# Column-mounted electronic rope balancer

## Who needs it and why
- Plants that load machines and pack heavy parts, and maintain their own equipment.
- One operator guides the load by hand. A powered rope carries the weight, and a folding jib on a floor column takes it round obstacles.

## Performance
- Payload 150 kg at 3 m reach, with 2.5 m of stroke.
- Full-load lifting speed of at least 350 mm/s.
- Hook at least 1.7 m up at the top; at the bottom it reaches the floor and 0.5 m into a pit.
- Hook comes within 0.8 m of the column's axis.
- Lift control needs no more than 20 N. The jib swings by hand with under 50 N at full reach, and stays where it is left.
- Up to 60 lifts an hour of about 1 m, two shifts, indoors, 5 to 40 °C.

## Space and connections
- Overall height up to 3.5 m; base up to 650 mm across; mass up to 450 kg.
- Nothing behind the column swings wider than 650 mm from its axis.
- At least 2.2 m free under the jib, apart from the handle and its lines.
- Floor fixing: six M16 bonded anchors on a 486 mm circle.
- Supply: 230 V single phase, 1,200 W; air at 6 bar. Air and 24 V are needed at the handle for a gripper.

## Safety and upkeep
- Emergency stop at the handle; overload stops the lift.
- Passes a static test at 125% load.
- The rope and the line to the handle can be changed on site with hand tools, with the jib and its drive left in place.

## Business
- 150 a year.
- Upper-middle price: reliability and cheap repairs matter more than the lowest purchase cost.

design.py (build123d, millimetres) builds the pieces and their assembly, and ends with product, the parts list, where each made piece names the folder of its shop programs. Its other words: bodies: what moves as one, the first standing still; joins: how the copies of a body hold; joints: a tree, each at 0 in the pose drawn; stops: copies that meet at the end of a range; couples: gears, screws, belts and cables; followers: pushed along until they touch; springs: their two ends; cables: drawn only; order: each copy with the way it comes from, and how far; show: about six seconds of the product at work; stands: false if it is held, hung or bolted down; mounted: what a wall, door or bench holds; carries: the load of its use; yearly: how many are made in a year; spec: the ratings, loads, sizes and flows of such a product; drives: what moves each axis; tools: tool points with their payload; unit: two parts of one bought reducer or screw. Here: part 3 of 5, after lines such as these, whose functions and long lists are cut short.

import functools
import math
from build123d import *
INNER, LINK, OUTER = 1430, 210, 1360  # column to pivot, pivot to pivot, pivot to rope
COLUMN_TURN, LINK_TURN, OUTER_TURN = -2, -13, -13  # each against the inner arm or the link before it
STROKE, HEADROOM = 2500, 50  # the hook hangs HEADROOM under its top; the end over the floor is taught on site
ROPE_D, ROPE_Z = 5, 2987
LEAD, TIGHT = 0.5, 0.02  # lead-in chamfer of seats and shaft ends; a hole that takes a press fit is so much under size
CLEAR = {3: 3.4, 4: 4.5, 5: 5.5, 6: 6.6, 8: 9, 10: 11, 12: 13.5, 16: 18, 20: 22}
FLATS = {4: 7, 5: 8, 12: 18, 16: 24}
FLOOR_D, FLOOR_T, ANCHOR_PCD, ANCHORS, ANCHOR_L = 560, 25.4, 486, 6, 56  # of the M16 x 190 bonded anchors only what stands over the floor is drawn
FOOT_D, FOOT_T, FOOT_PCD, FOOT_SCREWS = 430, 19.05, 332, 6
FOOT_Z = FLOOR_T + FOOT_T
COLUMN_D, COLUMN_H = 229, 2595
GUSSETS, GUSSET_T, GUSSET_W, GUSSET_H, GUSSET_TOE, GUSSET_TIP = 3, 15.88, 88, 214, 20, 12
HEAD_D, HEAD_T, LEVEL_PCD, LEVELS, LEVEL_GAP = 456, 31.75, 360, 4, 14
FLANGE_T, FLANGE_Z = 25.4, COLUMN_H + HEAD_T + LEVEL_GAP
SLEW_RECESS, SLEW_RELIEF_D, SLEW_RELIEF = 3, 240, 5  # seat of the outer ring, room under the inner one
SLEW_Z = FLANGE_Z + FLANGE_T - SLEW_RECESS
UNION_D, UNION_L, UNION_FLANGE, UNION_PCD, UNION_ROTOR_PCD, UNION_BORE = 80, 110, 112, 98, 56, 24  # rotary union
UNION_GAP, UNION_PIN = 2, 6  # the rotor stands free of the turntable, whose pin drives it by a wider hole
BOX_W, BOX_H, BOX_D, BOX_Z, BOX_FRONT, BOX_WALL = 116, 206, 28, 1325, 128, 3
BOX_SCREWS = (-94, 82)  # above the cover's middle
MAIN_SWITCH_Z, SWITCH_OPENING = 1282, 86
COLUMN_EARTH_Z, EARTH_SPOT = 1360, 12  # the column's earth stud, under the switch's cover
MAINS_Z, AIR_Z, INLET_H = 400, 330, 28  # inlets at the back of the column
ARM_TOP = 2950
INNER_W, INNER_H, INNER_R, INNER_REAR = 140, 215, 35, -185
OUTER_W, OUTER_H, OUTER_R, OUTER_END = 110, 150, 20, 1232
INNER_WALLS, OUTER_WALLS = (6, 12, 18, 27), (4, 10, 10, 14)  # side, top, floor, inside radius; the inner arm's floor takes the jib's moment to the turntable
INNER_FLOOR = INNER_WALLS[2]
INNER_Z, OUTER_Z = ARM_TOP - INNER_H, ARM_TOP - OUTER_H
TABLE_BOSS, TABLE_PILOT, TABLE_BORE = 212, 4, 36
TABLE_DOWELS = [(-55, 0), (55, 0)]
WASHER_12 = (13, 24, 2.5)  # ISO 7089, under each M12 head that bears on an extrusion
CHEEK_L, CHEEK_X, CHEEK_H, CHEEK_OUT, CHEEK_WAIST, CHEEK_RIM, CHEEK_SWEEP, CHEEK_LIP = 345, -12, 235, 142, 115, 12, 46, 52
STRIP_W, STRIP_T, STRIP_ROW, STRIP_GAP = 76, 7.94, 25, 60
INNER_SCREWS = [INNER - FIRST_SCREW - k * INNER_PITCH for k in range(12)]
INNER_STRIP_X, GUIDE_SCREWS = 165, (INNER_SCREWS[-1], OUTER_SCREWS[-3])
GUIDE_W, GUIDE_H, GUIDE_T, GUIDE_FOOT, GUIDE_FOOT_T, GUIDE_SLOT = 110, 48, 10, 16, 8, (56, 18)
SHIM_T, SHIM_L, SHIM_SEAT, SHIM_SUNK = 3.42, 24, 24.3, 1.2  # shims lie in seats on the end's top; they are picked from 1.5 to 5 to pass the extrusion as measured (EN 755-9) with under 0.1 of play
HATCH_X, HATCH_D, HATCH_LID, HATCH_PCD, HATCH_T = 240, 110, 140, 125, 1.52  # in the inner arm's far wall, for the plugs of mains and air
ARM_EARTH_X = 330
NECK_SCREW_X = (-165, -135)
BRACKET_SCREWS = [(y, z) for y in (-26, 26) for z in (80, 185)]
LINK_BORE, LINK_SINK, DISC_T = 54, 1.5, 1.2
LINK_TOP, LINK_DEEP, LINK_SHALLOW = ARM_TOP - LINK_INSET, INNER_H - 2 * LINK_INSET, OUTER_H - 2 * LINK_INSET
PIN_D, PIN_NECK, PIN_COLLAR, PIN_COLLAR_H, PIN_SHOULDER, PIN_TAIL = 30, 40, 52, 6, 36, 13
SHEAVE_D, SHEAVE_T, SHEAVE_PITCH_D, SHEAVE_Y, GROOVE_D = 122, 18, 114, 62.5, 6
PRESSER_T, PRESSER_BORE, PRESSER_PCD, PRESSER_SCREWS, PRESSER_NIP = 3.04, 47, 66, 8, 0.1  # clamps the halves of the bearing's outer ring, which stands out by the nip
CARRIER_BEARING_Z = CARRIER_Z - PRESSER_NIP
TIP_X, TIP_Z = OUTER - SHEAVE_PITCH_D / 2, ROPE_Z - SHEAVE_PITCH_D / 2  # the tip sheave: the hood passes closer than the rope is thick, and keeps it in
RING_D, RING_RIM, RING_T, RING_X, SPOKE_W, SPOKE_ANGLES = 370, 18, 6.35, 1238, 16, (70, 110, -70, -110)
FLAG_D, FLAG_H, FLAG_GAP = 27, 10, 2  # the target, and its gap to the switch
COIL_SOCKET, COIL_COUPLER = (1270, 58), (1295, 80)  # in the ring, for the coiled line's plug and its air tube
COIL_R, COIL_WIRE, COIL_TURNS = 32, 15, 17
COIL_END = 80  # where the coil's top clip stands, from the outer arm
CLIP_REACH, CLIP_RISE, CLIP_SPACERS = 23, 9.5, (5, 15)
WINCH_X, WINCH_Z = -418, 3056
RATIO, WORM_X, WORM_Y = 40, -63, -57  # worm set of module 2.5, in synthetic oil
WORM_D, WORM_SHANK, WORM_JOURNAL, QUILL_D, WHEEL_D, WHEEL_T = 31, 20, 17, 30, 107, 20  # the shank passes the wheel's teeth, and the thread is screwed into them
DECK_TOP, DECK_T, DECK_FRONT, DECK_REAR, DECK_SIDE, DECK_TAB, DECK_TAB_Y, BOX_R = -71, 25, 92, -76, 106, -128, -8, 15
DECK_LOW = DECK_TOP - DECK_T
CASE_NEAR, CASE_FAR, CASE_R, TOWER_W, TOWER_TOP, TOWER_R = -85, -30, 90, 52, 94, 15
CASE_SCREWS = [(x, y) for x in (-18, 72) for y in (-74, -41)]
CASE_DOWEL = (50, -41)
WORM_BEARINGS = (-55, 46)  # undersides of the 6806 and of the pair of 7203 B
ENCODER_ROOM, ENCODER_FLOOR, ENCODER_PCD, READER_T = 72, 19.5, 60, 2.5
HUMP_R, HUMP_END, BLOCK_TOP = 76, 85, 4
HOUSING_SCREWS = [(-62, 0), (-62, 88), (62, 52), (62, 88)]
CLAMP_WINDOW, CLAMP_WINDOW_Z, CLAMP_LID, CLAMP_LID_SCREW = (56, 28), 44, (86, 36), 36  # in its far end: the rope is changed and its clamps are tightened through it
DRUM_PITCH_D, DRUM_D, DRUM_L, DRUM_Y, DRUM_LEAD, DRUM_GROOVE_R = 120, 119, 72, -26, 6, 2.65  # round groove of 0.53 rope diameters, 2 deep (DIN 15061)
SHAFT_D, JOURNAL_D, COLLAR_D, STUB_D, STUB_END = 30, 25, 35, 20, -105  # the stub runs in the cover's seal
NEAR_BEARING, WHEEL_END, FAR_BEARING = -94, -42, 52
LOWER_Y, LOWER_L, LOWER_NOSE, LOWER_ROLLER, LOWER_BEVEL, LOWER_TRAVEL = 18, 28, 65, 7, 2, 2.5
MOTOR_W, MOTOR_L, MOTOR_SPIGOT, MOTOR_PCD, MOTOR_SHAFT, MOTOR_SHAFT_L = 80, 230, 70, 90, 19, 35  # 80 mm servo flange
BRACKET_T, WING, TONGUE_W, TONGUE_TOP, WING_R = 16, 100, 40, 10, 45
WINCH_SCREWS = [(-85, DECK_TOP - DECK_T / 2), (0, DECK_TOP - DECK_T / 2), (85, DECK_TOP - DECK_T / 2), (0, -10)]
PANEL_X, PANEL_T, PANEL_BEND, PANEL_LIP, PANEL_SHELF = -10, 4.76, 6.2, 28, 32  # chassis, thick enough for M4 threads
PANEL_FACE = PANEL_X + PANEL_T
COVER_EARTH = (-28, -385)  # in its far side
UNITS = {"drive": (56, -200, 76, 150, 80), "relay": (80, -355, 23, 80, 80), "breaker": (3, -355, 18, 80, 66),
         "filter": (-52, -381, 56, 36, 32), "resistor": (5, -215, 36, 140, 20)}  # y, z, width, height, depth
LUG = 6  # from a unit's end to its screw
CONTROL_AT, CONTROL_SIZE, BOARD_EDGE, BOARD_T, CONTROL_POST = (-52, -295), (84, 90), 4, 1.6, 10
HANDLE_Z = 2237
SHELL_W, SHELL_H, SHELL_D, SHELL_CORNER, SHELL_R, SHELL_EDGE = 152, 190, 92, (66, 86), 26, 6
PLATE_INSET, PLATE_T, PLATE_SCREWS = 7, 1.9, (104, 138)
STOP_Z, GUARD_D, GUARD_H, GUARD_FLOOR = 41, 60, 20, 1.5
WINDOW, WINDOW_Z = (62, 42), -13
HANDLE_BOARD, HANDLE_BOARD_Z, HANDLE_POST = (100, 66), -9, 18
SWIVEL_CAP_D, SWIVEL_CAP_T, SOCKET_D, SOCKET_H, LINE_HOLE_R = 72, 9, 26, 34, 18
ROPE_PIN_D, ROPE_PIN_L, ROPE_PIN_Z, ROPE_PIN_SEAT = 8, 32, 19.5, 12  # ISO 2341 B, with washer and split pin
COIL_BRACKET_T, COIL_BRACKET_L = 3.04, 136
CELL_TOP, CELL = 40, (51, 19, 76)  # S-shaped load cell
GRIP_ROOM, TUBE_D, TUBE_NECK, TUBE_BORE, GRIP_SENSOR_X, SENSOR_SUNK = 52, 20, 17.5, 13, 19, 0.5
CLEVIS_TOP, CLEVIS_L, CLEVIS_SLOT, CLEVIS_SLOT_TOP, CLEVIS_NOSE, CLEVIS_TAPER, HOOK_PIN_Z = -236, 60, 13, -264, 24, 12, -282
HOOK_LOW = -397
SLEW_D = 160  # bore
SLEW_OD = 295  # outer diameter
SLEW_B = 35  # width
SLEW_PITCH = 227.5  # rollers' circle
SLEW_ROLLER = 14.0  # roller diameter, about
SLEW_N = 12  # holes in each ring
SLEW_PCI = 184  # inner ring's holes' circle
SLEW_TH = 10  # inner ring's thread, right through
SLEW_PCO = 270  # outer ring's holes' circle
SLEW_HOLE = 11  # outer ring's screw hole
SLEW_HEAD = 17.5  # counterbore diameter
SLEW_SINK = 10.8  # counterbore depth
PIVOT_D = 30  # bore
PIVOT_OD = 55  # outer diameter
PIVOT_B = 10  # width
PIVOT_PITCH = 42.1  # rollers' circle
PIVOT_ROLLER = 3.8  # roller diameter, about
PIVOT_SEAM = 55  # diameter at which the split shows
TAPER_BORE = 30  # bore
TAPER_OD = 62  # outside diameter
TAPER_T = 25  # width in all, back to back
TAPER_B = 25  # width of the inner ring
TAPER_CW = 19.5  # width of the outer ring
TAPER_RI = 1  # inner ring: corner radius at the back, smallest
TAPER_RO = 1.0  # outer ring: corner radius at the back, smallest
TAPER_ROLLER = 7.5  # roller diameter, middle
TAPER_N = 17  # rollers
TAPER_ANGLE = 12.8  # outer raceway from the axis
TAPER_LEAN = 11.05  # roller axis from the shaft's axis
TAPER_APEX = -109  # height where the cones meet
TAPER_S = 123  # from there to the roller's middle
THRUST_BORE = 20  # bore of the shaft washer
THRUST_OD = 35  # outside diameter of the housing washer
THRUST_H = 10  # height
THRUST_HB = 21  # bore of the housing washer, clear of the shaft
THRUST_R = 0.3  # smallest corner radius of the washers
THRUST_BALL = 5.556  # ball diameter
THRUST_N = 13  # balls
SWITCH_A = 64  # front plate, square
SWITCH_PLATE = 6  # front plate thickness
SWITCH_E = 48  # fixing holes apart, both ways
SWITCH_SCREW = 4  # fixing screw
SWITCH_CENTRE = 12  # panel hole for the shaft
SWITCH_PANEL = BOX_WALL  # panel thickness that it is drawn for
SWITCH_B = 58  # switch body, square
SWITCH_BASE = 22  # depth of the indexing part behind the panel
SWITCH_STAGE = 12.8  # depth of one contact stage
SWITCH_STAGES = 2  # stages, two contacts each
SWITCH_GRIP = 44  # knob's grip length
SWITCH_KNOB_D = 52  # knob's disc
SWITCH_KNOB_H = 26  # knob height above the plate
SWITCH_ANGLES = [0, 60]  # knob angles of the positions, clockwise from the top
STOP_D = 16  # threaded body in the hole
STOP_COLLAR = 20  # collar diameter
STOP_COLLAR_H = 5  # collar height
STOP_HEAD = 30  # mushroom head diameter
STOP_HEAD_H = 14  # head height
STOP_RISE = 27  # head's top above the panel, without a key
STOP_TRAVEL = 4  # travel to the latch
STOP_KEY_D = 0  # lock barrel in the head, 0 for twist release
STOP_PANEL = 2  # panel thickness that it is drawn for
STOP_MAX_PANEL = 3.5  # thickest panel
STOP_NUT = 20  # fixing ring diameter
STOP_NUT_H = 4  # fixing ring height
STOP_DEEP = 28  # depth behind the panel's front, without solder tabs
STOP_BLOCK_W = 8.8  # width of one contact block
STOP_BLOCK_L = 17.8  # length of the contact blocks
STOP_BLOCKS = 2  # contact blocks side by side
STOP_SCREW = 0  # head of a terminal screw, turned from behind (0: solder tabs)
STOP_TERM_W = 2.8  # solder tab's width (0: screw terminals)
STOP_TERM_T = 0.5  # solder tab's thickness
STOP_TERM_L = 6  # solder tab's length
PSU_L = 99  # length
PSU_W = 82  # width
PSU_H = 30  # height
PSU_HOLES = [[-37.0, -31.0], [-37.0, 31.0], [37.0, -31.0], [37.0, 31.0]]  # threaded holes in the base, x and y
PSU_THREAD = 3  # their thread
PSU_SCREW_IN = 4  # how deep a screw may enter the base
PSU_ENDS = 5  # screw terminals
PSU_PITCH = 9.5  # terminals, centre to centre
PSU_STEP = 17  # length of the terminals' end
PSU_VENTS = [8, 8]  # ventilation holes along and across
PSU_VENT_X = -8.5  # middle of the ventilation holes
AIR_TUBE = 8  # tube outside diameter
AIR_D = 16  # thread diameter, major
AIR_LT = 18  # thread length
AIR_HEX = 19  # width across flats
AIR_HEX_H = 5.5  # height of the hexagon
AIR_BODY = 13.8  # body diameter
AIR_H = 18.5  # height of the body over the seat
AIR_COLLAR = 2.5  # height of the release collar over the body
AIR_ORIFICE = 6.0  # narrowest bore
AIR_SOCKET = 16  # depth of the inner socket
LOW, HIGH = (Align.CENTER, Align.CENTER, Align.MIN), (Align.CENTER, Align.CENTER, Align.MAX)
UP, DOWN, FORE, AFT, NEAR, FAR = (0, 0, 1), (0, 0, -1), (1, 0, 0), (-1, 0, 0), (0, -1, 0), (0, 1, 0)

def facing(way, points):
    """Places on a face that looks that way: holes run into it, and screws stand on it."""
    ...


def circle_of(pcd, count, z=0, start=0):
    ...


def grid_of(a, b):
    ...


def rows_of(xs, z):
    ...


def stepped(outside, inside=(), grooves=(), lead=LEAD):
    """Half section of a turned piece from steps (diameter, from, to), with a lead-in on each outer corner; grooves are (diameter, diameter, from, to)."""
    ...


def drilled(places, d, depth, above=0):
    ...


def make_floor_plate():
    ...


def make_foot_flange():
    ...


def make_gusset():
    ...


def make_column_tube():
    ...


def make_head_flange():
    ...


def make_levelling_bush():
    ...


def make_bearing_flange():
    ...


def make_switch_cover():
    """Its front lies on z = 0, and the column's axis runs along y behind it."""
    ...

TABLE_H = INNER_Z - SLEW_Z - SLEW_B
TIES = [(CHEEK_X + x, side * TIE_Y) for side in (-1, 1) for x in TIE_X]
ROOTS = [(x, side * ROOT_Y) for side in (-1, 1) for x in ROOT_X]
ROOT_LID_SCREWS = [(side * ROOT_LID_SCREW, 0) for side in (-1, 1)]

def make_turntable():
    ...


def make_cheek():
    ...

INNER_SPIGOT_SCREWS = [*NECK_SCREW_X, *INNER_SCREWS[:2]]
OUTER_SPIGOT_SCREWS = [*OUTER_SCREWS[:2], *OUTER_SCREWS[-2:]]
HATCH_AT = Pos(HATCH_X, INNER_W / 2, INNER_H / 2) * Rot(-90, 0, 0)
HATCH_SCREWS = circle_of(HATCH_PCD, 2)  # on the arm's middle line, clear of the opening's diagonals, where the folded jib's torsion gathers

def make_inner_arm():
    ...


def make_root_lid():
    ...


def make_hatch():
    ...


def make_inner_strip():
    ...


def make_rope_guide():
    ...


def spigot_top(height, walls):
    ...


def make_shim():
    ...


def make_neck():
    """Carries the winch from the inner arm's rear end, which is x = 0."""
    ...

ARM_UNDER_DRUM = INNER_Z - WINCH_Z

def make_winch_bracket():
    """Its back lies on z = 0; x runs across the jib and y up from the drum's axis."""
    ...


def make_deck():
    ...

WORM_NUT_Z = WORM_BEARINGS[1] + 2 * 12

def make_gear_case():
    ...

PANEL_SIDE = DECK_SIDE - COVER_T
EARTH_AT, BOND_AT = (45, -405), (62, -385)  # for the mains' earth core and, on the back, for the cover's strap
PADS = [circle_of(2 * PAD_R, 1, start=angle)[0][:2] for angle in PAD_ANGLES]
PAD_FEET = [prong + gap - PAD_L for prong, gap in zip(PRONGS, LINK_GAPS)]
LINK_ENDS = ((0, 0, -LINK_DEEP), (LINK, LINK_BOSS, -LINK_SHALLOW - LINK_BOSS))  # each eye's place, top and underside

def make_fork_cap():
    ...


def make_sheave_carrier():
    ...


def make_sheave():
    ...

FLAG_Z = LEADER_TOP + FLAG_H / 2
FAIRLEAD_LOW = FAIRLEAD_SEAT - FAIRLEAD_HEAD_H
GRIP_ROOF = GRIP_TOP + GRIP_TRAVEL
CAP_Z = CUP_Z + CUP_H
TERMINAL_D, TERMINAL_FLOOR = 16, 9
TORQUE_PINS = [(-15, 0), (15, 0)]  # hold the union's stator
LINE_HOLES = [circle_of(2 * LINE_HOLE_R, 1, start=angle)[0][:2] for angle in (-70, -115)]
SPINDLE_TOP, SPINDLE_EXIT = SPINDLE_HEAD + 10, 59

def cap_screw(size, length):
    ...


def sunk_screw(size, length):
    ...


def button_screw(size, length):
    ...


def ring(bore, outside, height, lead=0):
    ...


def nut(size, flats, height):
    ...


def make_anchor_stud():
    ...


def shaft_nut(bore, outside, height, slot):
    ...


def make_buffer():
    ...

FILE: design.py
# ---- Bought units
UNION_RISE = INNER_Z - TABLE_H - TABLE_PILOT - UNION_GAP - (FLANGE_Z + FLANGE_T - SLEW_RELIEF)


def make_union_stator():
    with BuildPart() as stator:
        revolve(stepped([(UNION_FLANGE, 0, 5), (UNION_D, -UNION_L, 12)], [(50, 15 - UNION_L, 12), (60, 15 - UNION_L, 25 - UNION_L)]), Axis.Z)
        drilled(facing(UP, circle_of(UNION_PCD, 4, 5, 45)), CLEAR[5], 5)
    return stator.part


def make_union_rotor():
    with BuildPart() as rotor:
        revolve(stepped([(50, 15 - UNION_L, UNION_RISE), (59, 15 - UNION_L, 24.9 - UNION_L), (70, 12.1, UNION_RISE)], [(UNION_BORE, -40, UNION_RISE)]), Axis.Z)
        drilled(facing(UP, [(0, UNION_ROTOR_PCD / 2, UNION_RISE)]), UNION_PIN + 2, 10)
    return rotor.part


def motor_section(width, corner):
    with BuildSketch() as section:
        Rectangle(width, width)
        chamfer(section.vertices(), corner)
    return section.sketch


BRAKE_L, MOTOR_ENCODER_L = 50, 35


def make_motor_stator():
    with BuildPart() as stator:
        extrude(motor_section(MOTOR_W, 4), -10)
        extrude(motor_section(MOTOR_W, 25), BRAKE_L - MOTOR_L)
        Cylinder(MOTOR_SPIGOT / 2 - 0.02, 3, align=LOW)
        revolve(stepped([(20.05, BRAKE_L - MOTOR_L, 3), (46, BRAKE_L - MOTOR_L + 15, -20)], lead=0), Axis.Z, mode=Mode.SUBTRACT)
        drilled(facing(UP, circle_of(MOTOR_PCD, 4, start=45)), CLEAR[6], 10)
    return stator.part


def make_motor_rotor():
    with BuildPart() as rotor:
        revolve(stepped([(MOTOR_SHAFT, 0, MOTOR_SHAFT_L), (20, BRAKE_L - MOTOR_L, 3), (45, BRAKE_L - MOTOR_L + 15.1, -20.1), (14, -MOTOR_L, 0), (8, -MOTOR_L - 15, 0)]), Axis.Z)
        with Locations((MOTOR_SHAFT / 2 - 0.5, 0, 8)):
            Box(6, 6, 25, align=LOW)  # key 6 x 6
    return rotor.part


def make_motor_brake():
    with BuildPart() as brake:
        extrude(motor_section(MOTOR_W, 25), -BRAKE_L)
        Hole(14.1 / 2)
    return brake.part


def make_motor_encoder():
    with BuildPart() as encoder:
        extrude(motor_section(66, 18), -MOTOR_ENCODER_L)
        drilled(facing(UP, [(0, 0, 0)]), 8.1, 16)
    return encoder.part

def make_worm():
    """The motor's keyed shaft slides in its quill, and ends 3 short of the floor; M17 x 1 at its top."""
    (low, high), floor = WORM_BEARINGS, DECK_LOW + MOTOR_SHAFT_L + 3
    with BuildPart() as worm:
        revolve(stepped([(QUILL_D, DECK_LOW + 4, low), (QUILL_D + 0.01, low, low + 7), (QUILL_D + 3, low + 7, low + 10), (WORM_SHANK, low, high), (WORM_D, -22, 22),
                         (WORM_JOURNAL + 0.01, 0, WORM_NUT_Z), (WORM_JOURNAL, 0, WORM_NUT_Z + 8)], [(MOTOR_SHAFT, DECK_LOW, floor)]), Axis.Z)
        with Locations((MOTOR_SHAFT / 2 - 0.2, 0, DECK_LOW)):
            Box(6, 6, floor - DECK_LOW, align=LOW, mode=Mode.SUBTRACT)
    return worm.part


def make_worm_wheel():
    near = NEAR_BEARING + 15
    with BuildPart() as wheel:
        revolve(stepped([(33, near, WHEEL_END), (46, near + 7, WHEEL_END), (WHEEL_D, WORM_Y - WHEEL_T / 2, WORM_Y + WHEEL_T / 2)], [(SHAFT_D, near, WHEEL_END)]), Axis.Z)
        with Locations((0, 0, WORM_Y)):
            Torus(-WORM_X, WORM_D / 2 + 0.3, mode=Mode.SUBTRACT)
        with Locations((SHAFT_D / 2, 0, near)):
            Box(6.6, 8, WHEEL_END - near, align=LOW, mode=Mode.SUBTRACT)
    return wheel.part


def make_drum_encoder():
    with BuildPart() as reader:
        revolve(stepped([(ENCODER_ROOM - 4, 0, READER_T), (44, 0, 6)], [(24, 0, 3.5)]), Axis.Z)
        drilled(facing(UP, circle_of(ENCODER_PCD, 2, READER_T)), CLEAR[3], READER_T)
    return reader.part


SENSOR_L = 42


def barrel_sensor(length, thread=12):
    """Its sensing face is z = 0."""
    with BuildPart() as sensor:
        revolve(stepped([(thread, 0, length - 4), (2 * thread / 3, 0, length)]), Axis.Z)
    return sensor.part


def make_lower_switch():
    """Its nose is z = 0."""
    with BuildPart() as body:
        add(barrel_sensor(LOWER_L))
        Box(LOWER_ROLLER + 0.1, LOWER_ROLLER + 0.1, 12, align=LOW, mode=Mode.SUBTRACT)
    return body.part


def make_lower_plunger():
    """Pressed in, with its roller on the rope; the roller is drawn fast to it"""
    with BuildPart() as plunger:
        with Locations((0, 0, (DRUM_PITCH_D + ROPE_D + LOWER_ROLLER) / 2 - LOWER_NOSE)):
            Cylinder(LOWER_ROLLER / 2, LOWER_ROLLER, rotation=(90, 0, 0))
            chamfer(plunger.edges().filter_by(GeomType.CIRCLE), LOWER_BEVEL)
            Box(LOWER_ROLLER, LOWER_ROLLER, 10, align=LOW)
    return plunger.part


def line_socket(thread, length, flange, coupling):
    """Screws into a plate, whose face is z = 0."""
    with BuildPart() as socket:
        revolve(stepped([(thread, -length, 0), (flange, 0, 2), (coupling, 0, 9)], lead=0.3), Axis.Z)
    return socket.part


def elbow(section, rise, across, tail):
    """A round body whose outlet looks toward +x."""
    with BuildPart() as body:
        revolve(section, Axis.Z)
        with Locations((0, 0, rise)):
            Cylinder(across / 2, tail, rotation=(0, 90, 0), align=LOW)
    return body.part


TOP_PLUG, LOW_PLUG, TOP_COUPLER = (18.5, 12, 28), (13.5, 7.5, 14), (13, 10, 18)  # their outlets: height, diameter, length


def angled_plug(coupling, outside, outlet):
    return elbow(stepped([(outside, 2, outlet[0] + outside / 2)], [(coupling, 2, 9)], lead=0.3), *outlet)


def make_coil_coupler():
    return elbow(stepped([(14, 0, 20), (12, -12, 0)], [(6, -12, 0)], lead=0.3), *TOP_COUPLER)


def make_swivel_fitting():
    with BuildPart() as fitting:
        revolve(stepped([(9.5, 0, 4), (8, -7, 0)], [(4.1, -7, 4)], lead=0.3), Axis.Z)
    return fitting.part


MAINS_PLUG, AIR_COUPLER = (16, 80, 26), (13, 40)  # height, length and width


def make_mains_coupling():
    """Both halves, latched together; z runs along it."""
    height, length, width = MAINS_PLUG
    with BuildPart() as coupling:
        with BuildSketch():
            RectangleRounded(height, width, 3)
        extrude(amount=length)
    return coupling.part


def make_air_coupling():
    across, length = AIR_COUPLER
    with BuildPart() as coupling:
        revolve(stepped([(across, 0.2 * length, 0.8 * length), (0.75 * across, 0, length)]), Axis.Z)
    return coupling.part


def make_unit(name):
    """A cased unit with two lugs, and a terminal strip at each end."""
    _, _, width, height, depth = UNITS[name]
    with BuildPart() as unit:
        Box(width, height, depth, align=LOW)
        fillet(unit.edges().filter_by(Axis.Y).group_by(Axis.Z)[-1], 2)
        Box(min(width, 30), height + 4 * LUG, 2, align=LOW)
        with Locations(*[(0, way * height / 2, depth) for way in (-1, 1)]):
            Box(width, 16, 0.25 * depth, align=HIGH, mode=Mode.SUBTRACT)
        if name == "drive":
            with Locations((width / 2, 0, 5)):
                with GridLocations(0, 10, 1, 13):
                    Box(24, 5, 40, align=LOW, mode=Mode.SUBTRACT)  # cooling fins
        drilled(facing(UP, [(0, way * (height / 2 + LUG), 2) for way in (-1, 1)]), CLEAR[4], 2)
    return unit.part


COIL_LOW = HANDLE_Z + CAP_Z + SWIVEL_CAP_T + COIL_BRACKET_T + CLIP_SPACERS[0] + CLIP_RISE
COIL_HIGH = OUTER_Z - RING_T - CLIP_RISE
COIL_ANGLE = 360 * COIL_TURNS + COIL_END + LINK_TURN + OUTER_TURN
COIL_PITCH, COIL_TAIL = (COIL_HIGH - COIL_LOW) * 360 / COIL_ANGLE, 15


def make_coil():
    with BuildPart() as turns:
        with BuildLine() as path:
            Helix(COIL_PITCH, COIL_PITCH * (COIL_ANGLE + 2 * COIL_TAIL) / 360, COIL_R)
        with BuildSketch(Plane(origin=path.line @ 0, z_dir=path.line % 0)):
            Circle(COIL_WIRE / 2)
        sweep(path=path.line, is_frenet=True)
    with BuildPart() as coil:
        add(Rot(0, 0, -COIL_TAIL) * Pos(0, 0, -COIL_PITCH * COIL_TAIL / 360) * turns.part)
    return coil.part


def make_clip():
    with BuildPart() as clip:
        with BuildSketch(Plane.XZ):
            Circle(CLIP_RISE)
            with Locations((0, -CLIP_RISE)):
                Rectangle(CLIP_REACH + 6, 2, align=(Align.MIN, Align.MIN))
            Circle(COIL_WIRE / 2 + 0.9, mode=Mode.SUBTRACT)
        extrude(amount=5, both=True)
        drilled(facing(UP, [(CLIP_REACH, 0, 0)]), CLEAR[5], CLIP_RISE)
    return clip.part


TERMINAL_L = 60


def make_rope_terminal():
    with BuildPart() as terminal:
        revolve(stepped([(TERMINAL_D, 0, 24), (10, 0, TERMINAL_L)], [(ROPE_D, 25, TERMINAL_L)], lead=1), Axis.Z)
        drilled(facing(AFT, [(-TERMINAL_D / 2, 0, ROPE_PIN_Z - TERMINAL_FLOOR)]), ROPE_PIN_D + 0.1, TERMINAL_D)
    return terminal.part


ROPE_STOP_Z = OUTER_Z + FAIRLEAD_LOW - HEADROOM - 10


def make_rope_stop():
    with BuildPart() as stop:
        revolve(stepped([(30, -5, 0), (11, -25, 0)], [(ROPE_D, -25, 0)]), Axis.Z)
    return stop.part


def make_swivel_rotor():
    with BuildPart() as rotor:
        revolve(stepped([(10, -7, 0), (22, 0, 3), (16, 0, 24)], [(7.5, -7, 15)]), Axis.Z)
    return rotor.part


def make_swivel_stator():
    with BuildPart() as stator:
        revolve(stepped([(42, 3.05, 27)], [(16, 0, 24)]), Axis.Z)
        with Locations(*[(x, y, 27) for x, y in TORQUE_PINS]):
            Cylinder(4.4 / 2, CAP_Z + 2 - SPINDLE_TOP - 27, align=LOW)
    return stator.part


def make_load_cell():
    width, thick, height = CELL
    with BuildPart() as cell:
        with BuildSketch(Plane.XZ):
            with Locations((0, -height / 2)):
                RectangleRounded(width, height, 2)
                with Locations((10, 18), (-10, -18)):
                    SlotOverall(width, 6, mode=Mode.SUBTRACT)
                Circle(9, mode=Mode.SUBTRACT)
        extrude(amount=thick / 2, both=True)
        drilled(facing(UP, [(0, 0, 0)]) + facing(DOWN, [(0, 0, -height)]), 12, 18)
    return cell.part


def make_stop_guard():
    with BuildPart() as guard:
        revolve(stepped([(GUARD_D, 0, GUARD_H)], [(STOP_D + 0.2, 0, GUARD_H), (GUARD_D - 10, GUARD_FLOOR, GUARD_H)], lead=1.5), Axis.Z)
    return guard.part


def make_display():
    with BuildPart() as display:
        Box(WINDOW[0] + 10, WINDOW[1] + 10, 5, align=HIGH)
        Box(WINDOW[0] - 1, WINDOW[1] - 1, PLATE_T, align=LOW)
    return display.part


def panel_part(flange, height, bore=0):
    """Stands on a panel with its M12 x 1 body through it."""
    with BuildPart() as part:
        revolve(stepped([(flange, 0, height), (12, -12, 0)], [(bore, -6, height)] if bore else [], lead=0.3), Axis.Z)
    return part.part


HOOK_EYE = HOOK_PIN_Z - 8
HOOK_SECTIONS = [(0, HOOK_EYE - 19, 5), (-5, -323, 8), (-17, -340, 9.5), (-25, -358, 10.5), (-18, -378, 11), (1, HOOK_LOW + 11, 11), (21, -379, 9.5), (30, -363, 7.5), (32, -349, 5.5), (35, -340, 3.5)]


@functools.cache
def make_hook():
    with BuildPart() as hook:
        with BuildLine():
            path = Spline(*[(x, 0, z) for x, z, _ in HOOK_SECTIONS])
        for x, z, radius in HOOK_SECTIONS:
            with BuildSketch(Plane(origin=(x, 0, z), x_dir=FAR, z_dir=path.tangent_at(path.closest_points((x, 0, z))[0]))):
                Circle(radius)
        loft()
        with Locations((0, 0, HOOK_EYE)):
            Torus(18.5, 5.5, rotation=(90, 0, 0))
    return hook.part


def make_hook_latch():
    with BuildPart() as latch:
        with BuildSketch(Plane.XZ):
            Polygon((-2, -320), (9, -316), (31, -345), (26, -348), align=None)
        extrude(amount=4, both=True)
        add(make_hook(), mode=Mode.SUBTRACT)
    return max(latch.solids(), key=lambda solid: solid.volume)


def make_slew_outer_ring():
    p, h, c = SLEW_PITCH / 2, SLEW_ROLLER * 0.707, SLEW_B / 2
    with BuildPart() as ring:
        with BuildSketch(Plane.XZ):
            with BuildLine():  # the V is the rollers' track
                Polyline((p + 0.25, 0), (SLEW_OD / 2, 0), (SLEW_OD / 2, SLEW_B), (p + 0.25, SLEW_B), (p + 0.25, c + h), (p + 0.25 + h, c), (p + 0.25, c - h), close=True)
            make_face()
        revolve(axis=Axis.Z)
        chamfer(ring.edges().filter_by(GeomType.CIRCLE).group_by(SortBy.RADIUS)[-1], SLEW_B * 0.05)
        with Locations((0, 0, SLEW_B)):
            with PolarLocations(SLEW_PCO / 2, SLEW_N):
                CounterBoreHole(SLEW_HOLE / 2, SLEW_HEAD / 2, SLEW_SINK)
    return ring.part


def make_slew_inner_ring():
    p, h, c = SLEW_PITCH / 2, SLEW_ROLLER * 0.707, SLEW_B / 2
    with BuildPart() as ring:
        with BuildSketch(Plane.XZ):
            with BuildLine():  # the row of crossed rollers is drawn as one ridge on this ring
                Polyline((SLEW_D / 2, 0), (p - 0.25, 0), (p - 0.25, c - h), (p, c - h), (p + h, c), (p, c + h), (p - 0.25, c + h), (p - 0.25, SLEW_B), (SLEW_D / 2, SLEW_B), close=True)
            make_face()
        revolve(axis=Axis.Z)
        chamfer(ring.edges().filter_by(GeomType.CIRCLE).group_by(SortBy.RADIUS)[0], SLEW_B * 0.05)
        with PolarLocations(SLEW_PCI / 2, SLEW_N):
            Cylinder(SLEW_TH / 2, 2 * SLEW_B, mode=Mode.SUBTRACT)  # tapped through
    return ring.part


def make_pivot_outer_ring():
    p, h, c = PIVOT_PITCH / 2, PIVOT_ROLLER * 0.707, PIVOT_B / 2
    with BuildPart() as ring:
        with BuildSketch(Plane.XZ):
            with BuildLine():  # the V is the rollers' track
                Polyline((p + 0.25, 0), (PIVOT_OD / 2, 0), (PIVOT_OD / 2, PIVOT_B), (p + 0.25, PIVOT_B), (p + 0.25, c + h), (p + 0.25 + h, c), (p + 0.25, c - h), close=True)
            make_face()
        revolve(axis=Axis.Z)
        chamfer(ring.edges().filter_by(GeomType.CIRCLE).group_by(SortBy.RADIUS)[-1], PIVOT_B * 0.05)
        with BuildSketch(Plane.XZ):  # the seam, if this is the split ring
            with Locations((PIVOT_SEAM / 2, c)):
                Rectangle(0.8, PIVOT_B * 0.04)
        revolve(axis=Axis.Z, mode=Mode.SUBTRACT)
    return ring.part


def make_pivot_inner_ring():
    p, h, c = PIVOT_PITCH / 2, PIVOT_ROLLER * 0.707, PIVOT_B / 2
    with BuildPart() as ring:
        with BuildSketch(Plane.XZ):
            with BuildLine():  # the row of crossed rollers is drawn as one ridge on this ring
                Polyline((PIVOT_D / 2, 0), (p - 0.25, 0), (p - 0.25, c - h), (p, c - h), (p + h, c), (p, c + h), (p - 0.25, c + h), (p - 0.25, PIVOT_B), (PIVOT_D / 2, PIVOT_B), close=True)
            make_face()
        revolve(axis=Axis.Z)
        chamfer(ring.edges().filter_by(GeomType.CIRCLE).group_by(SortBy.RADIUS)[0], PIVOT_B * 0.05)
        with BuildSketch(Plane.XZ):  # the seam, if this is the split ring
            with Locations((PIVOT_SEAM / 2, c)):
                Rectangle(0.8, PIVOT_B * 0.04)
        revolve(axis=Axis.Z, mode=Mode.SUBTRACT)
    return ring.part


def make_taper_outer_ring():
    slope = math.tan(math.radians(TAPER_ANGLE))
    with BuildPart() as ring:
        Cylinder(TAPER_OD / 2, TAPER_CW, align=(Align.CENTER, Align.CENTER, Align.MIN))
        fillet(ring.edges().filter_by(GeomType.CIRCLE).sort_by(Axis.Z)[0], TAPER_RO)
        Cone(0.04 - TAPER_APEX * slope, 0.04 + (TAPER_CW - TAPER_APEX) * slope, TAPER_CW, align=(Align.CENTER, Align.CENTER, Align.MIN), mode=Mode.SUBTRACT)
    return ring.part


def make_taper_inner_ring():
    half = math.radians(TAPER_ANGLE - TAPER_LEAN)  # the roller's own taper
    slope = math.tan(math.radians(TAPER_LEAN) - half)
    long = 0.68 * TAPER_B
    low, high = TAPER_T - 0.87 * TAPER_B, TAPER_T - 0.19 * TAPER_B  # the raceway lies between two ribs
    r_low, r_high = (low - TAPER_APEX) * slope + 0.05, (high - TAPER_APEX) * slope + 0.05
    cage = (TAPER_BORE + TAPER_OD) / 4 + 0.2 * TAPER_ROLLER
    flare = 0.41 * TAPER_B * math.tan(math.radians(TAPER_LEAN))
    with BuildPart() as ring:
        with Locations((0, 0, (low + high) / 2)):
            Cone(cage - flare, cage + flare, 0.82 * TAPER_B)
            Cone(cage - flare - 0.12 * TAPER_ROLLER, cage + flare - 0.12 * TAPER_ROLLER, 0.82 * TAPER_B, mode=Mode.SUBTRACT)
        with Locations(*[Rot(0, 0, 360 * k / TAPER_N) * Pos(0, 0, TAPER_APEX) * Rot(0, TAPER_LEAN, 0) * Pos(0, 0, TAPER_S) for k in range(TAPER_N)]):
            Cone((TAPER_S - long / 2) * math.tan(half), (TAPER_S + long / 2) * math.tan(half), long)
        with BuildSketch(Plane.XZ):
            Polygon((TAPER_BORE / 2, TAPER_T - TAPER_B), (r_low + 0.12 * TAPER_ROLLER, TAPER_T - TAPER_B), (r_low + 0.12 * TAPER_ROLLER, low), (r_low, low), (r_high, high),
                    (r_high + 0.35 * TAPER_ROLLER, high), (r_high + 0.35 * TAPER_ROLLER, TAPER_T), (TAPER_BORE / 2, TAPER_T), align=None)
        revolve(axis=Axis.Z)
        fillet(ring.edges().filter_by(GeomType.CIRCLE).group_by(Axis.Z)[-1].sort_by(SortBy.RADIUS)[0], TAPER_RI)
    return ring.part


def thrust_helper(bore, outside):
    with BuildPart() as washer:
        Cylinder(outside / 2, (THRUST_H - 0.55 * THRUST_BALL) / 2, align=(Align.CENTER, Align.CENTER, Align.MIN))
        Cylinder(bore / 2, THRUST_H, mode=Mode.SUBTRACT)
        fillet(washer.edges().filter_by(GeomType.CIRCLE).group_by(Axis.Z)[0], THRUST_R)
        with Locations((0, 0, THRUST_H / 2 + 0.02 * THRUST_BALL - 0.02)):
            Torus((THRUST_BORE + THRUST_OD) / 4, 0.52 * THRUST_BALL, mode=Mode.SUBTRACT)  # the groove that the balls run in
    return washer.part


def make_thrust_housing_washer():
    return thrust_helper(THRUST_HB, THRUST_OD)


def make_thrust_balls():
    with BuildPart() as balls:
        Cylinder((THRUST_BORE + THRUST_OD) / 4 + 0.58 * THRUST_BALL, 0.35 * THRUST_BALL)  # the cage
        Cylinder((THRUST_BORE + THRUST_OD) / 4 - 0.58 * THRUST_BALL, THRUST_H, mode=Mode.SUBTRACT)
        with PolarLocations((THRUST_BORE + THRUST_OD) / 4, THRUST_N):
            Sphere(THRUST_BALL / 2)
    return Pos(0, 0, THRUST_H / 2) * balls.part


def make_thrust_shaft_washer():
    return Location((0, 0, THRUST_H), (180, 0, 0)) * thrust_helper(THRUST_BORE, THRUST_OD - 0.2)


def make_switch_plate():
    with BuildPart() as plate:
        with Locations((0, 0, SWITCH_PLATE / 2)):
            Box(SWITCH_A, SWITCH_A, SWITCH_PLATE)
        fillet(plate.edges().filter_by(Axis.Z), 3)
        fillet(plate.edges().group_by(Axis.Z)[-1], 1)
        with Locations((0, 0, SWITCH_PLATE)):
            Cylinder(SWITCH_KNOB_D / 2 + 0.5, 3, mode=Mode.SUBTRACT)  # the knob's seat
            for a in SWITCH_ANGLES:  # a mark for each position
                with Locations(Location((0, 0, 0), (0, 0, -a))):
                    with Locations((0, SWITCH_KNOB_D / 2 + 2.8, 0)):
                        Box(1, 3, 0.8, mode=Mode.SUBTRACT)
        Cylinder(SWITCH_CENTRE / 2 - 1, 4 * SWITCH_PLATE, mode=Mode.SUBTRACT)
        with GridLocations(SWITCH_E, SWITCH_E, 2, 2):
            Cylinder(SWITCH_SCREW / 2 + 0.1, 4 * SWITCH_PLATE, mode=Mode.SUBTRACT)
            with Locations((0, 0, SWITCH_PLATE)):
                Cylinder(SWITCH_SCREW + 0.1, 5, mode=Mode.SUBTRACT)
    return plate.part


def make_switch_body():
    with BuildPart() as body:
        with Locations((0, 0, -SWITCH_PANEL - SWITCH_BASE / 2)):
            Box(SWITCH_B, SWITCH_B, SWITCH_BASE)
        fillet(body.edges().filter_by(Axis.Z), 4)
        for k in range(SWITCH_STAGES):
            z = -SWITCH_PANEL - SWITCH_BASE - k * SWITCH_STAGE
            with BuildSketch(Plane.XY.offset(z)):
                RectangleRounded(SWITCH_B - 3, SWITCH_B - 3, 2)
            extrude(amount=-0.6)
            with BuildSketch(Plane.XY.offset(z - 0.6)):
                RectangleRounded(SWITCH_B, SWITCH_B - 3, 2)
            extrude(amount=0.6 - SWITCH_STAGE)
            with Locations(*[(x * SWITCH_B / 2, y * SWITCH_B / 4, z - SWITCH_STAGE / 2) for x in (-1, 1) for y in (-1, 1)]):
                Box(9, 0.2 * SWITCH_B, SWITCH_STAGE - 2.6, mode=Mode.SUBTRACT)  # room for the wires
            with Locations(*[(x * (SWITCH_B / 2 - 3), y * SWITCH_B / 4, z - SWITCH_STAGE / 2) for x in (-1, 1) for y in (-1, 1)]):
                Cylinder(SWITCH_STAGE / 2 - 1.8, 3.2, rotation=(0, 90, 0))  # terminal screws
        with BuildSketch(Plane.XY.offset(-SWITCH_PANEL - SWITCH_BASE - SWITCH_STAGES * SWITCH_STAGE)):
            RectangleRounded(SWITCH_B - 6, SWITCH_B - 6, 3)
        extrude(amount=-2)
        with Locations((0, 0, -SWITCH_PANEL)):
            Cylinder(SWITCH_CENTRE / 2 - 2, 2 * SWITCH_PLATE + 1, mode=Mode.SUBTRACT)  # the shaft's socket
            with GridLocations(SWITCH_E, SWITCH_E, 2, 2):
                Cylinder(SWITCH_SCREW / 2, 24, mode=Mode.SUBTRACT)  # threads for the fixing screws, 12 deep
    return body.part


def make_switch_knob():
    with BuildPart() as knob:
        with Locations((0, 0, SWITCH_PLATE + 1)):
            Cylinder(SWITCH_KNOB_D / 2, 4.6)
        with BuildSketch(Plane.XY.offset(SWITCH_PLATE + 3)):
            SlotOverall(SWITCH_GRIP, 0.27 * SWITCH_KNOB_D, rotation=90)
        extrude(amount=SWITCH_KNOB_H - 3, taper=3)
        fillet(knob.edges().group_by(Axis.Z)[-1], 1)
        with Locations((0, 0.3 * SWITCH_GRIP, SWITCH_PLATE + SWITCH_KNOB_H)):
            Box(1.2, 0.3 * SWITCH_GRIP, 0.8, mode=Mode.SUBTRACT)  # pointer line
        with Locations((0, 0, -SWITCH_PANEL / 2)):
            Cylinder(SWITCH_CENTRE / 2 - 2.1, 2 * SWITCH_PLATE + SWITCH_PANEL)  # shaft into the switch
    return knob.part


def make_stop_body():
    with BuildPart() as body:
        Cylinder(STOP_COLLAR / 2, STOP_COLLAR_H, align=(Align.CENTER, Align.CENTER, Align.MIN))
        fillet(body.edges().group_by(Axis.Z)[-1], 1.2)
        Cylinder(STOP_D / 2, STOP_MAX_PANEL + STOP_NUT_H + 2, rotation=(180, 0, 0), align=(Align.CENTER, Align.CENTER, Align.MIN))
        with Locations((0, 0, STOP_COLLAR_H)):
            Cylinder(0.41 * STOP_D + 0.15, 2 * STOP_TRAVEL + 2, mode=Mode.SUBTRACT)  # the head's stem slides here
    return body.part


def make_stop_head():
    with BuildPart() as head:
        with Locations((0, 0, STOP_RISE - STOP_HEAD_H / 2)):
            Cylinder(STOP_HEAD / 2, STOP_HEAD_H)
        fillet(head.edges().group_by(Axis.Z)[-1], 0.5 * STOP_HEAD_H)
        fillet(head.edges().group_by(Axis.Z)[0], 1.5)
        with Locations((0, 0, STOP_COLLAR_H - 0.8)):
            Cylinder(0.41 * STOP_D, STOP_RISE - STOP_COLLAR_H - 2, align=(Align.CENTER, Align.CENTER, Align.MIN))
        if STOP_KEY_D:
            with Locations((0, 0, STOP_RISE - 1)):
                Cylinder(STOP_KEY_D / 2, 5, align=(Align.CENTER, Align.CENTER, Align.MIN))
            with Locations((0, 0, STOP_RISE + 4)):
                Box(2, 0.55 * STOP_KEY_D, 6, mode=Mode.SUBTRACT)  # keyway
        else:
            with BuildSketch(Plane.XY.offset(STOP_RISE)):  # arrows that show the way to turn
                for a in (0, 120, 240):
                    SlotArc(CenterArc((0, 0), 0.19 * STOP_HEAD, a, 60), 0.035 * STOP_HEAD)
                    with Locations(Location((0.19 * STOP_HEAD * math.cos(math.radians(a)), 0.19 * STOP_HEAD * math.sin(math.radians(a)), 0), (0, 0, a + 30))):
                        RegularPolygon(0.07 * STOP_HEAD, 3)
            extrude(amount=-0.7, mode=Mode.SUBTRACT)
    return head.part


def make_stop_nut():
    with BuildPart() as nut:
        with Locations((0, 0, -STOP_PANEL - STOP_NUT_H / 2)):
            Cylinder(STOP_NUT / 2, STOP_NUT_H)
            with PolarLocations(STOP_NUT / 2, 12):
                Cylinder(0.05 * STOP_NUT, STOP_NUT_H, mode=Mode.SUBTRACT)
            Cylinder(STOP_D / 2, STOP_NUT_H, mode=Mode.SUBTRACT)
    return nut.part


def make_stop_contacts():
    top = -STOP_MAX_PANEL - STOP_NUT_H - 2
    with BuildPart() as contacts:
        with Locations((0, 0, top - 3)):
            Box(STOP_COLLAR, STOP_COLLAR, 6)  # coupling on the body's end
        fillet(contacts.edges().filter_by(Axis.Z), 2)
        with Locations((0, 0, (top - 6 - STOP_DEEP) / 2)):
            with GridLocations(STOP_BLOCK_W, 0, STOP_BLOCKS, 1):
                Box(STOP_BLOCK_W - 0.3, STOP_BLOCK_L, STOP_DEEP + top - 6)
        if STOP_SCREW:
            with GridLocations(STOP_BLOCK_W, STOP_BLOCK_L, STOP_BLOCKS, 2):
                with Locations((0, 0, 8 - STOP_DEEP)):
                    Box(4.5, 12, 4.5, mode=Mode.SUBTRACT)  # the wire goes in at the block's end
            with GridLocations(STOP_BLOCK_W, STOP_BLOCK_L - 10, STOP_BLOCKS, 2):
                with Locations((0, 0, -STOP_DEEP)):
                    Cylinder(STOP_SCREW / 2 + 0.5, 6, mode=Mode.SUBTRACT)
                with Locations((0, 0, 2.2 - STOP_DEEP)):
                    Cylinder(STOP_SCREW / 2, 2.4)  # terminal screw, sunk
                with Locations((0, 0, 1 - STOP_DEEP)):
                    Box(STOP_SCREW, 1, 1.6, mode=Mode.SUBTRACT)
        else:
            with Locations((0, 0, -STOP_DEEP - STOP_TERM_L / 2)):
                with GridLocations(STOP_BLOCK_W, STOP_BLOCK_L - 1.6 * STOP_TERM_W, STOP_BLOCKS, 2):
                    Box(STOP_TERM_W, STOP_TERM_T, STOP_TERM_L)
    return contacts.part


def make_psu_supply():
    edge = PSU_L / 2 - PSU_STEP  # the cover ends here, the terminals begin
    side = -PSU_W / 2 + 3 + PSU_ENDS * PSU_PITCH / 2  # middle of the terminals
    low = Align.CENTER, Align.CENTER, Align.MIN
    with BuildPart() as supply:
        with Locations((-PSU_STEP / 2, 0, 0)):
            Box(PSU_L - PSU_STEP, PSU_W, PSU_H, align=low)
        Box(PSU_L, PSU_W, 1.5, align=low)
        with Locations((edge + PSU_STEP / 2 - 1, side, 0)):
            Box(PSU_STEP - 2, PSU_ENDS * PSU_PITCH + 1.5, PSU_H - 13, align=low)
        with Locations(*[(edge + PSU_STEP / 2 - 1, side + (k - PSU_ENDS / 2) * PSU_PITCH, 0) for k in range(PSU_ENDS + 1)]):
            Box(PSU_STEP - 2, 1.5, PSU_H - 5, align=low)
        with Locations(*[(edge + PSU_STEP / 2, side + (k + 0.5 - PSU_ENDS / 2) * PSU_PITCH, PSU_H - 13) for k in range(PSU_ENDS)]):
            Cylinder(PSU_PITCH * 0.35, 2.5, align=low)  # terminal screws
        with Locations(*[(edge + PSU_STEP / 2, side + (k + 0.5 - PSU_ENDS / 2) * PSU_PITCH, PSU_H - 10.5) for k in range(PSU_ENDS)]):
            Box(PSU_PITCH * 0.6, 1, 1.6, mode=Mode.SUBTRACT)
        with Locations(Location((edge, PSU_W / 2 - 5, PSU_H / 2), (0, 90, 0))):
            Cylinder(2.5, 4, align=low)  # trims the output voltage
        with Locations((PSU_VENT_X, 0, PSU_H)):
            with GridLocations(8, 8, *PSU_VENTS):
                Cylinder(2.5, 2, mode=Mode.SUBTRACT)
        with Locations(*[(x, y, 0) for x, y in PSU_HOLES]):
            Cylinder(PSU_THREAD, PSU_SCREW_IN + 1, align=low)
            Cylinder(PSU_THREAD / 2, PSU_SCREW_IN, align=low, mode=Mode.SUBTRACT)
    return supply.part


def make_psu_terminal_cover():
    edge = PSU_L / 2 - PSU_STEP
    with BuildPart() as cover:
        with Locations((edge + 0.3, -PSU_W / 2 + 3 + PSU_ENDS * PSU_PITCH / 2, PSU_H - 0.5)):
            Box(PSU_STEP - 0.3, PSU_ENDS * PSU_PITCH + 1.5, 1.2, align=(Align.MIN, Align.CENTER, Align.MAX))
        with Locations((PSU_L / 2, -PSU_W / 2 + 3 + PSU_ENDS * PSU_PITCH / 2, PSU_H - 0.5)):
            Box(1.2, PSU_ENDS * PSU_PITCH + 1.5, 7, align=(Align.MAX, Align.CENTER, Align.MAX))
    return cover.part


def make_mains_inlet():
    with BuildPart() as inlet:
        revolve(stepped([(20, -8, 0), (24, 0, INLET_H)], [(20, 12, INLET_H)]), Axis.Z)
        add(nut(20, 25, 6))
        with Locations(*circle_of(10, 3, 12)):
            Cylinder(1, 12, align=LOW)
    return inlet.part


def make_air_inlet():
    """A push-in socket at each end: the column's hose is drawn out through the tapped hole and plugged in before the union is screwed home."""
    with BuildPart() as fitting:
        revolve(stepped([(AIR_D, -AIR_LT, 0), (AIR_BODY, 0, AIR_H), (AIR_TUBE + 4, 0, AIR_H + AIR_COLLAR)],
                        [(AIR_ORIFICE, -AIR_LT, AIR_H), (AIR_TUBE + 0.2, AIR_COLLAR, AIR_H + AIR_COLLAR), (AIR_TUBE + 0.2, -AIR_LT, AIR_SOCKET - AIR_LT)]), Axis.Z)
        add(nut(AIR_BODY - 2, AIR_HEX, AIR_HEX_H))
    return fitting.part


# ---- Where each group stands
ALONG_Y, TO_FRONT, FLIP = Rot(-90, 0, 0), Rot(90, 0, 0), Rot(180, 0, 0)
WORLD = Location()
COLUMN = Rot(0, 0, COLUMN_TURN)
SWITCH_BOX = COLUMN * Pos(0, -BOX_FRONT, BOX_Z) * TO_FRONT
MAIN_SWITCH = SWITCH_BOX * Pos(0, MAIN_SWITCH_Z - BOX_Z, 0)
SWITCH_SCREWS = grid_of(SWITCH_E, SWITCH_E)
MAINS_INLET, AIR_INLET = (COLUMN * Pos(0, COLUMN_D / 2 - 1, z) * ALONG_Y for z in (MAINS_Z, AIR_Z))
UNION = Pos(0, 0, FLANGE_Z + FLANGE_T - SLEW_RELIEF)
ARM = Pos(0, 0, INNER_Z)
WINCH = Pos(WINCH_X, 0, WINCH_Z)
SHAFT = WINCH * ALONG_Y
ROTOR = SHAFT * Rot(0, 0, 90)
DRUM = ROTOR * Pos(0, 0, DRUM_Y)
WORM = WINCH * Pos(WORM_X, WORM_Y, 0)
MOTOR = WORM * Pos(0, 0, DECK_LOW)
COVER = WINCH * Pos(0, CASE_NEAR, 0) * TO_FRONT
PANEL = WINCH * Plane.YZ.offset(PANEL_FACE).location
EARTHS = (PANEL * Pos(*EARTH_AT), COLUMN * Pos(0, 0.5 - COLUMN_D / 2, COLUMN_EARTH_Z) * TO_FRONT, PANEL * Pos(*BOND_AT, -PANEL_T) * FLIP)
BONDS = (WINCH * Pos(COVER_EARTH[0], PANEL_SIDE, COVER_EARTH[1]) * TO_FRONT, ARM * Pos(ARM_EARTH_X, INNER_W / 2 - INNER_WALLS[0], INNER_H / 2) * TO_FRONT)  # inside the cover and the arm
CLAMP_LID_AT = WINCH * Pos(0, HUMP_END, CLAMP_WINDOW_Z) * ALONG_Y
MAINS_PLUG_AT, AIR_COUPLER_AT = ((HATCH_X - length / 2, y, INNER_FLOOR + across / 2) for (across, length, *_), y in ((MAINS_PLUG, 24), (AIR_COUPLER, 3.7)))
PIVOT_1 = Pos(INNER, 0, 0)
LINK_AT = PIVOT_1 * Rot(0, 0, LINK_TURN)
PIVOT_2 = LINK_AT * Pos(LINK, 0, 0) * Rot(0, 0, OUTER_TURN)
OUTER_ARM = PIVOT_2 * Pos(0, 0, OUTER_Z)
PIVOTS = (PIVOT_1, PIVOT_2)
FORKS = (PIVOT_1 * ARM, OUTER_ARM * Rot(0, 0, 180))
TAPERS = [place for pivot, (_, top, low) in zip(PIVOTS, LINK_ENDS)
          for place in (pivot * Pos(0, 0, LINK_TOP + top - LINK_SINK - TAPER_T), pivot * Pos(0, 0, LINK_TOP + low + LINK_SINK + TAPER_T) * FLIP)]
DISCS = [place * Pos(0, 0, TAPER_T) for place in TAPERS]
PAD_SEATS = [frame * Pos(x, y, foot) for frame, foot in zip(FORKS, PAD_FEET) for x, y in PADS]

SHIMS = [frame * Pos(x, 0, spigot_top(height, walls) - SHIM_SUNK) for frame, xs, height, walls in ((ARM, INNER_SPIGOT_SCREWS, INNER_H, INNER_WALLS), (OUTER_ARM, OUTER_SPIGOT_SCREWS, OUTER_H, OUTER_WALLS)) for x in xs]
PRESSERS = [pivot * Pos(0, 0, CARRIER_BEARING_Z - PRESSER_T) for pivot in PIVOTS]
FAIRLEAD = OUTER_ARM * Pos(OUTER, 0, 0)
TOP_SWITCH = FAIRLEAD * Pos(-FLAG_D / 2 - FLAG_GAP, 0, FLAG_Z) * Rot(0, -90, 0)
LOWER_SWITCH = WINCH * Pos(-LOWER_NOSE, LOWER_Y, 0) * Rot(0, -90, 0)
TOP_SOCKETS = [OUTER_ARM * Pos(x, y, -RING_T) * FLIP for x, y in (COIL_SOCKET, COIL_COUPLER)]
TIP_SHEAVE = PIVOT_2 * Pos(TIP_X, 0, TIP_Z) * TO_FRONT
SHEAVES = [pivot * Pos(0, side * SHEAVE_Y, ROPE_Z) for pivot in PIVOTS for side in (-1, 1)] + [TIP_SHEAVE]
HOOD = OUTER_ARM * Pos(RING_X, 0, 0)
ROPE_DROP = (PIVOT_2 * Pos(OUTER, 0, TIP_Z)).position
HANDLE = Pos(ROPE_DROP.X, ROPE_DROP.Y, HANDLE_Z)
FASCIA = HANDLE * Pos(0, -SHELL_D / 2, 0) * TO_FRONT
BACK = HANDLE * Pos(0, SHELL_D / 2, 0) * Rot(0, 0, 180) * TO_FRONT
STOP = FASCIA * Pos(0, STOP_Z, GUARD_FLOOR)
BOARD = HANDLE * Pos(0, HANDLE_POST - SHELL_D / 2, HANDLE_BOARD_Z) * ALONG_Y
CONTROL = PANEL * Pos(*CONTROL_AT, CONTROL_POST - PANEL_T)
BRACKET_TOP = CAP_Z + SWIVEL_CAP_T + COIL_BRACKET_T
CLIP_FEET = [HANDLE * Rot(0, 0, turn) * Pos(COIL_R + CLIP_REACH, 0, BRACKET_TOP) for turn in (0, 180)]
TOP_CLIP = PIVOT_2 * Pos(OUTER, 0, COIL_HIGH) * Rot(0, 0, COIL_END) * Pos(COIL_R, 0, 0) * FLIP
ROPE_PIN = HANDLE * Pos(-ROPE_PIN_SEAT, 0, CAP_Z + ROPE_PIN_Z) * Rot(0, 90, 0)
LOW_SOCKETS = [HANDLE * Pos(x, y, CAP_Z + SWIVEL_CAP_T) * Rot(0, 0, -35) for x, y in LINE_HOLES]
GRIP_SENSOR = HANDLE * Pos(GRIP_SENSOR_X, 0, GRIP_ROOF + SENSOR_SUNK)
UNIT_AT = {name: PANEL * Pos(y, z, 0) for name, (y, z, *_) in UNITS.items()}
UNIT_AT["resistor"] *= Pos(0, 0, -PANEL_T) * Rot(0, 180, 0)


def copies(frame, places, piece):
    return [frame * (place if isinstance(place, Location) else Pos(*place)) * piece for place in places]


if __name__ == "__main__":
    strip_top, sheave, panel_nut, clip, guide = ARM_TOP + STRIP_T, make_sheave(), nut(12, 17, 4), make_clip(), make_rope_guide()
    cheek, fork_cap, carrier, buffer, locknut = make_cheek(), make_fork_cap(), make_sheave_carrier(), make_buffer(), shaft_nut(PIN_D, 45, 7, 5)
    cup, cone, pivot_outer, pivot_inner = make_taper_outer_ring(), make_taper_inner_ring(), make_pivot_outer_ring(), make_pivot_inner_ring()
    assembly = Compound(children=[
        COLUMN * make_floor_plate(),  # Floor plate-1
        *copies(COLUMN, circle_of(ANCHOR_PCD, ANCHORS, ANCHOR_L), make_anchor_stud()),  # Anchor stud
        *copies(COLUMN, circle_of(ANCHOR_PCD, ANCHORS, FLOOR_T), ring(17, 30, 3)),  # Anchor washer
        *copies(COLUMN, circle_of(ANCHOR_PCD, ANCHORS, FLOOR_T + 3), nut(16, FLATS[16], 14.8)),  # Anchor nut
        COLUMN * Pos(0, 0, FLOOR_T) * make_foot_flange(),  # Foot flange-1
        *copies(COLUMN, circle_of(FOOT_PCD, FOOT_SCREWS, FOOT_Z), cap_screw(16, 40)),  # Foot screw
        COLUMN * Pos(0, 0, FOOT_Z) * make_column_tube(),  # Column tube-1
        *copies(COLUMN, [Rot(0, 0, 30 + 360 * k / GUSSETS) * Pos(COLUMN_D / 2, GUSSET_T / 2, FOOT_Z) * TO_FRONT for k in range(GUSSETS)], make_gusset()),  # Gusset
        COLUMN * Pos(0, 0, COLUMN_H) * make_head_flange(),  # Head flange-1
        SWITCH_BOX * make_switch_cover(),  # Switch cover-1
        *copies(SWITCH_BOX, [(0, z) for z in BOX_SCREWS], sunk_screw(5, 20)),  # Switch cover screw
        MAIN_SWITCH * make_switch_plate(),  # Main switch plate-1
        MAIN_SWITCH * make_switch_body(),  # Main switch body-1
        *copies(MAIN_SWITCH, [(x, y, SWITCH_PLATE - 2.5) for x, y in SWITCH_SCREWS], button_screw(4, 16)),  # Main switch screw
        MAIN_SWITCH * make_switch_knob(),  # Main switch knob-1
        MAINS_INLET * make_mains_inlet(),  # Mains inlet-1
        AIR_INLET * make_air_inlet(),  # Air inlet-1
        *copies(COLUMN, circle_of(LEVEL_PCD, LEVELS, FLANGE_Z), make_levelling_bush()),  # Levelling bush
        COLUMN * Pos(0, 0, FLANGE_Z) * make_bearing_flange(),  # Bearing flange-1
        *copies(COLUMN, circle_of(LEVEL_PCD, LEVELS, FLANGE_Z + FLANGE_T), ring(21, 37, 3)),  # Levelling washer
        *copies(COLUMN, circle_of(LEVEL_PCD, LEVELS, FLANGE_Z + FLANGE_T + 3), cap_screw(20, 90)),  # Levelling bolt
        COLUMN * UNION * make_union_stator(),  # Column union stator-1
        UNION * make_union_rotor(),  # Column union rotor-1
        *copies(COLUMN * UNION, circle_of(UNION_PCD, 4, 5, 45), cap_screw(5, 12)),  # Union screw
        COLUMN * Pos(0, 0, SLEW_Z) * make_slew_outer_ring(),  # Slewing bearing outer ring-1
        Pos(0, 0, SLEW_Z) * make_slew_inner_ring(),  # Slewing bearing inner ring-1
        *copies(COLUMN, circle_of(SLEW_PCO, SLEW_N, SLEW_Z + SLEW_B - SLEW_SINK), cap_screw(10, 45)),  # Slewing bearing screw
        ARM * make_turntable(),  # Turntable-1
        *copies(ARM, circle_of(SLEW_PCI, SLEW_N, -11), cap_screw(10, 50)),  # Turntable screw
        ARM * Pos(0, UNION_ROTOR_PCD / 2, -TABLE_H - TABLE_PILOT - 10) * ring(0, UNION_PIN, 20, LEAD),  # Union pin-1
        *copies(ARM, [(x, y, -14) for x, y in TABLE_DOWELS], ring(0, 12, 24, 1)),  # Arm dowel
        ARM * make_inner_arm(),  # Inner arm-1
        ARM * HATCH_AT * make_hatch(),  # Hatch-1
        *copies(ARM * HATCH_AT * Pos(0, 0, HATCH_T), HATCH_SCREWS, button_screw(4, 6)),  # Hatch screw
        ARM * Pos(*MAINS_PLUG_AT) * Rot(0, 90, 0) * make_mains_coupling(),  # Mains coupling-1
        ARM * Pos(*AIR_COUPLER_AT) * Rot(0, 90, 0) * make_air_coupling(),  # Air coupling-1
        *copies(ARM, [(x, y, INNER_FLOOR) for x, y in ROOTS], ring(*WASHER_12)),  # Root washer
        *copies(ARM, [(x, y, INNER_FLOOR + WASHER_12[2]) for x, y in ROOTS], cap_screw(12, 40)),  # Root screw
        Pos(0, 0, ARM_TOP) * make_root_lid(),  # Root lid-1
        *copies(Pos(0, 0, ARM_TOP + HATCH_T), ROOT_LID_SCREWS, button_screw(4, 10)),  # Root lid screw
        *copies(WORLD, SHIMS, make_shim()),  # Shim
        *copies(ARM, [Pos(CHEEK_X, 0, 0) * Rot(0, 0, turn) for turn in (180, 0)], cheek),  # Cheek
        *copies(ARM, [(x, y, CHEEK_H) for x, y in TIES], ring(*WASHER_12)),  # Tie washer
        *copies(ARM, [(x, y, CHEEK_H + WASHER_12[2]) for x, y in TIES], cap_screw(12, 260)),  # Tie screw
        Pos(0, 0, ARM_TOP) * make_inner_strip(),  # Inner strip-1
        *copies(WORLD, rows_of(INNER_SCREWS[2:-1], strip_top), sunk_screw(8, 20)),  # Inner strip screw
        *copies(WORLD, rows_of(INNER_SCREWS[:2], strip_top), sunk_screw(8, 40)),  # Inner top screw
        *copies(ARM, facing(DOWN, rows_of(INNER_SPIGOT_SCREWS, 0)), sunk_screw(8, 35)),  # Inner bottom screw
        *copies(WORLD, rows_of(NECK_SCREW_X, ARM_TOP), sunk_screw(8, 30)),  # Neck screw
        *copies(WORLD, [Pos(GUIDE_SCREWS[0], 0, strip_top), PIVOT_2 * Pos(GUIDE_SCREWS[1], 0, strip_top)], guide),  # Rope guide
        *[screw for frame, x in zip((WORLD, PIVOT_2), GUIDE_SCREWS) for screw in copies(frame, rows_of([x], strip_top + GUIDE_FOOT_T), cap_screw(8, 25))],  # Guide screw
        ARM * Pos(INNER_REAR, 0, 0) * make_neck(),  # Neck-1
        WINCH * Plane.YZ.offset(DECK_FRONT).location * make_winch_bracket(),  # Winch bracket-1
        *copies(WINCH, facing(AFT, [(DECK_FRONT + 8.5, y, ARM_UNDER_DRUM + z) for y, z in BRACKET_SCREWS]), cap_screw(8, 25)),  # Bracket screw
        *copies(WINCH, facing(FORE, [(DECK_FRONT + BRACKET_T - 8.5, y, z) for y, z in WINCH_SCREWS]), cap_screw(8, 20)),  # Winch screw
        WINCH * make_deck(),  # Deck-1
        WINCH * make_gear_case(),  # Gear case-1
        WINCH * Pos(*CASE_DOWEL, DECK_TOP - 10) * ring(0, 6, 20, LEAD),  # Case dowel-1
        *copies(WINCH, facing(DOWN, [(x, y, DECK_LOW + 10) for x, y in CASE_SCREWS + HOUSING_SCREWS]), cap_screw(6, 25)),  # Deck screw
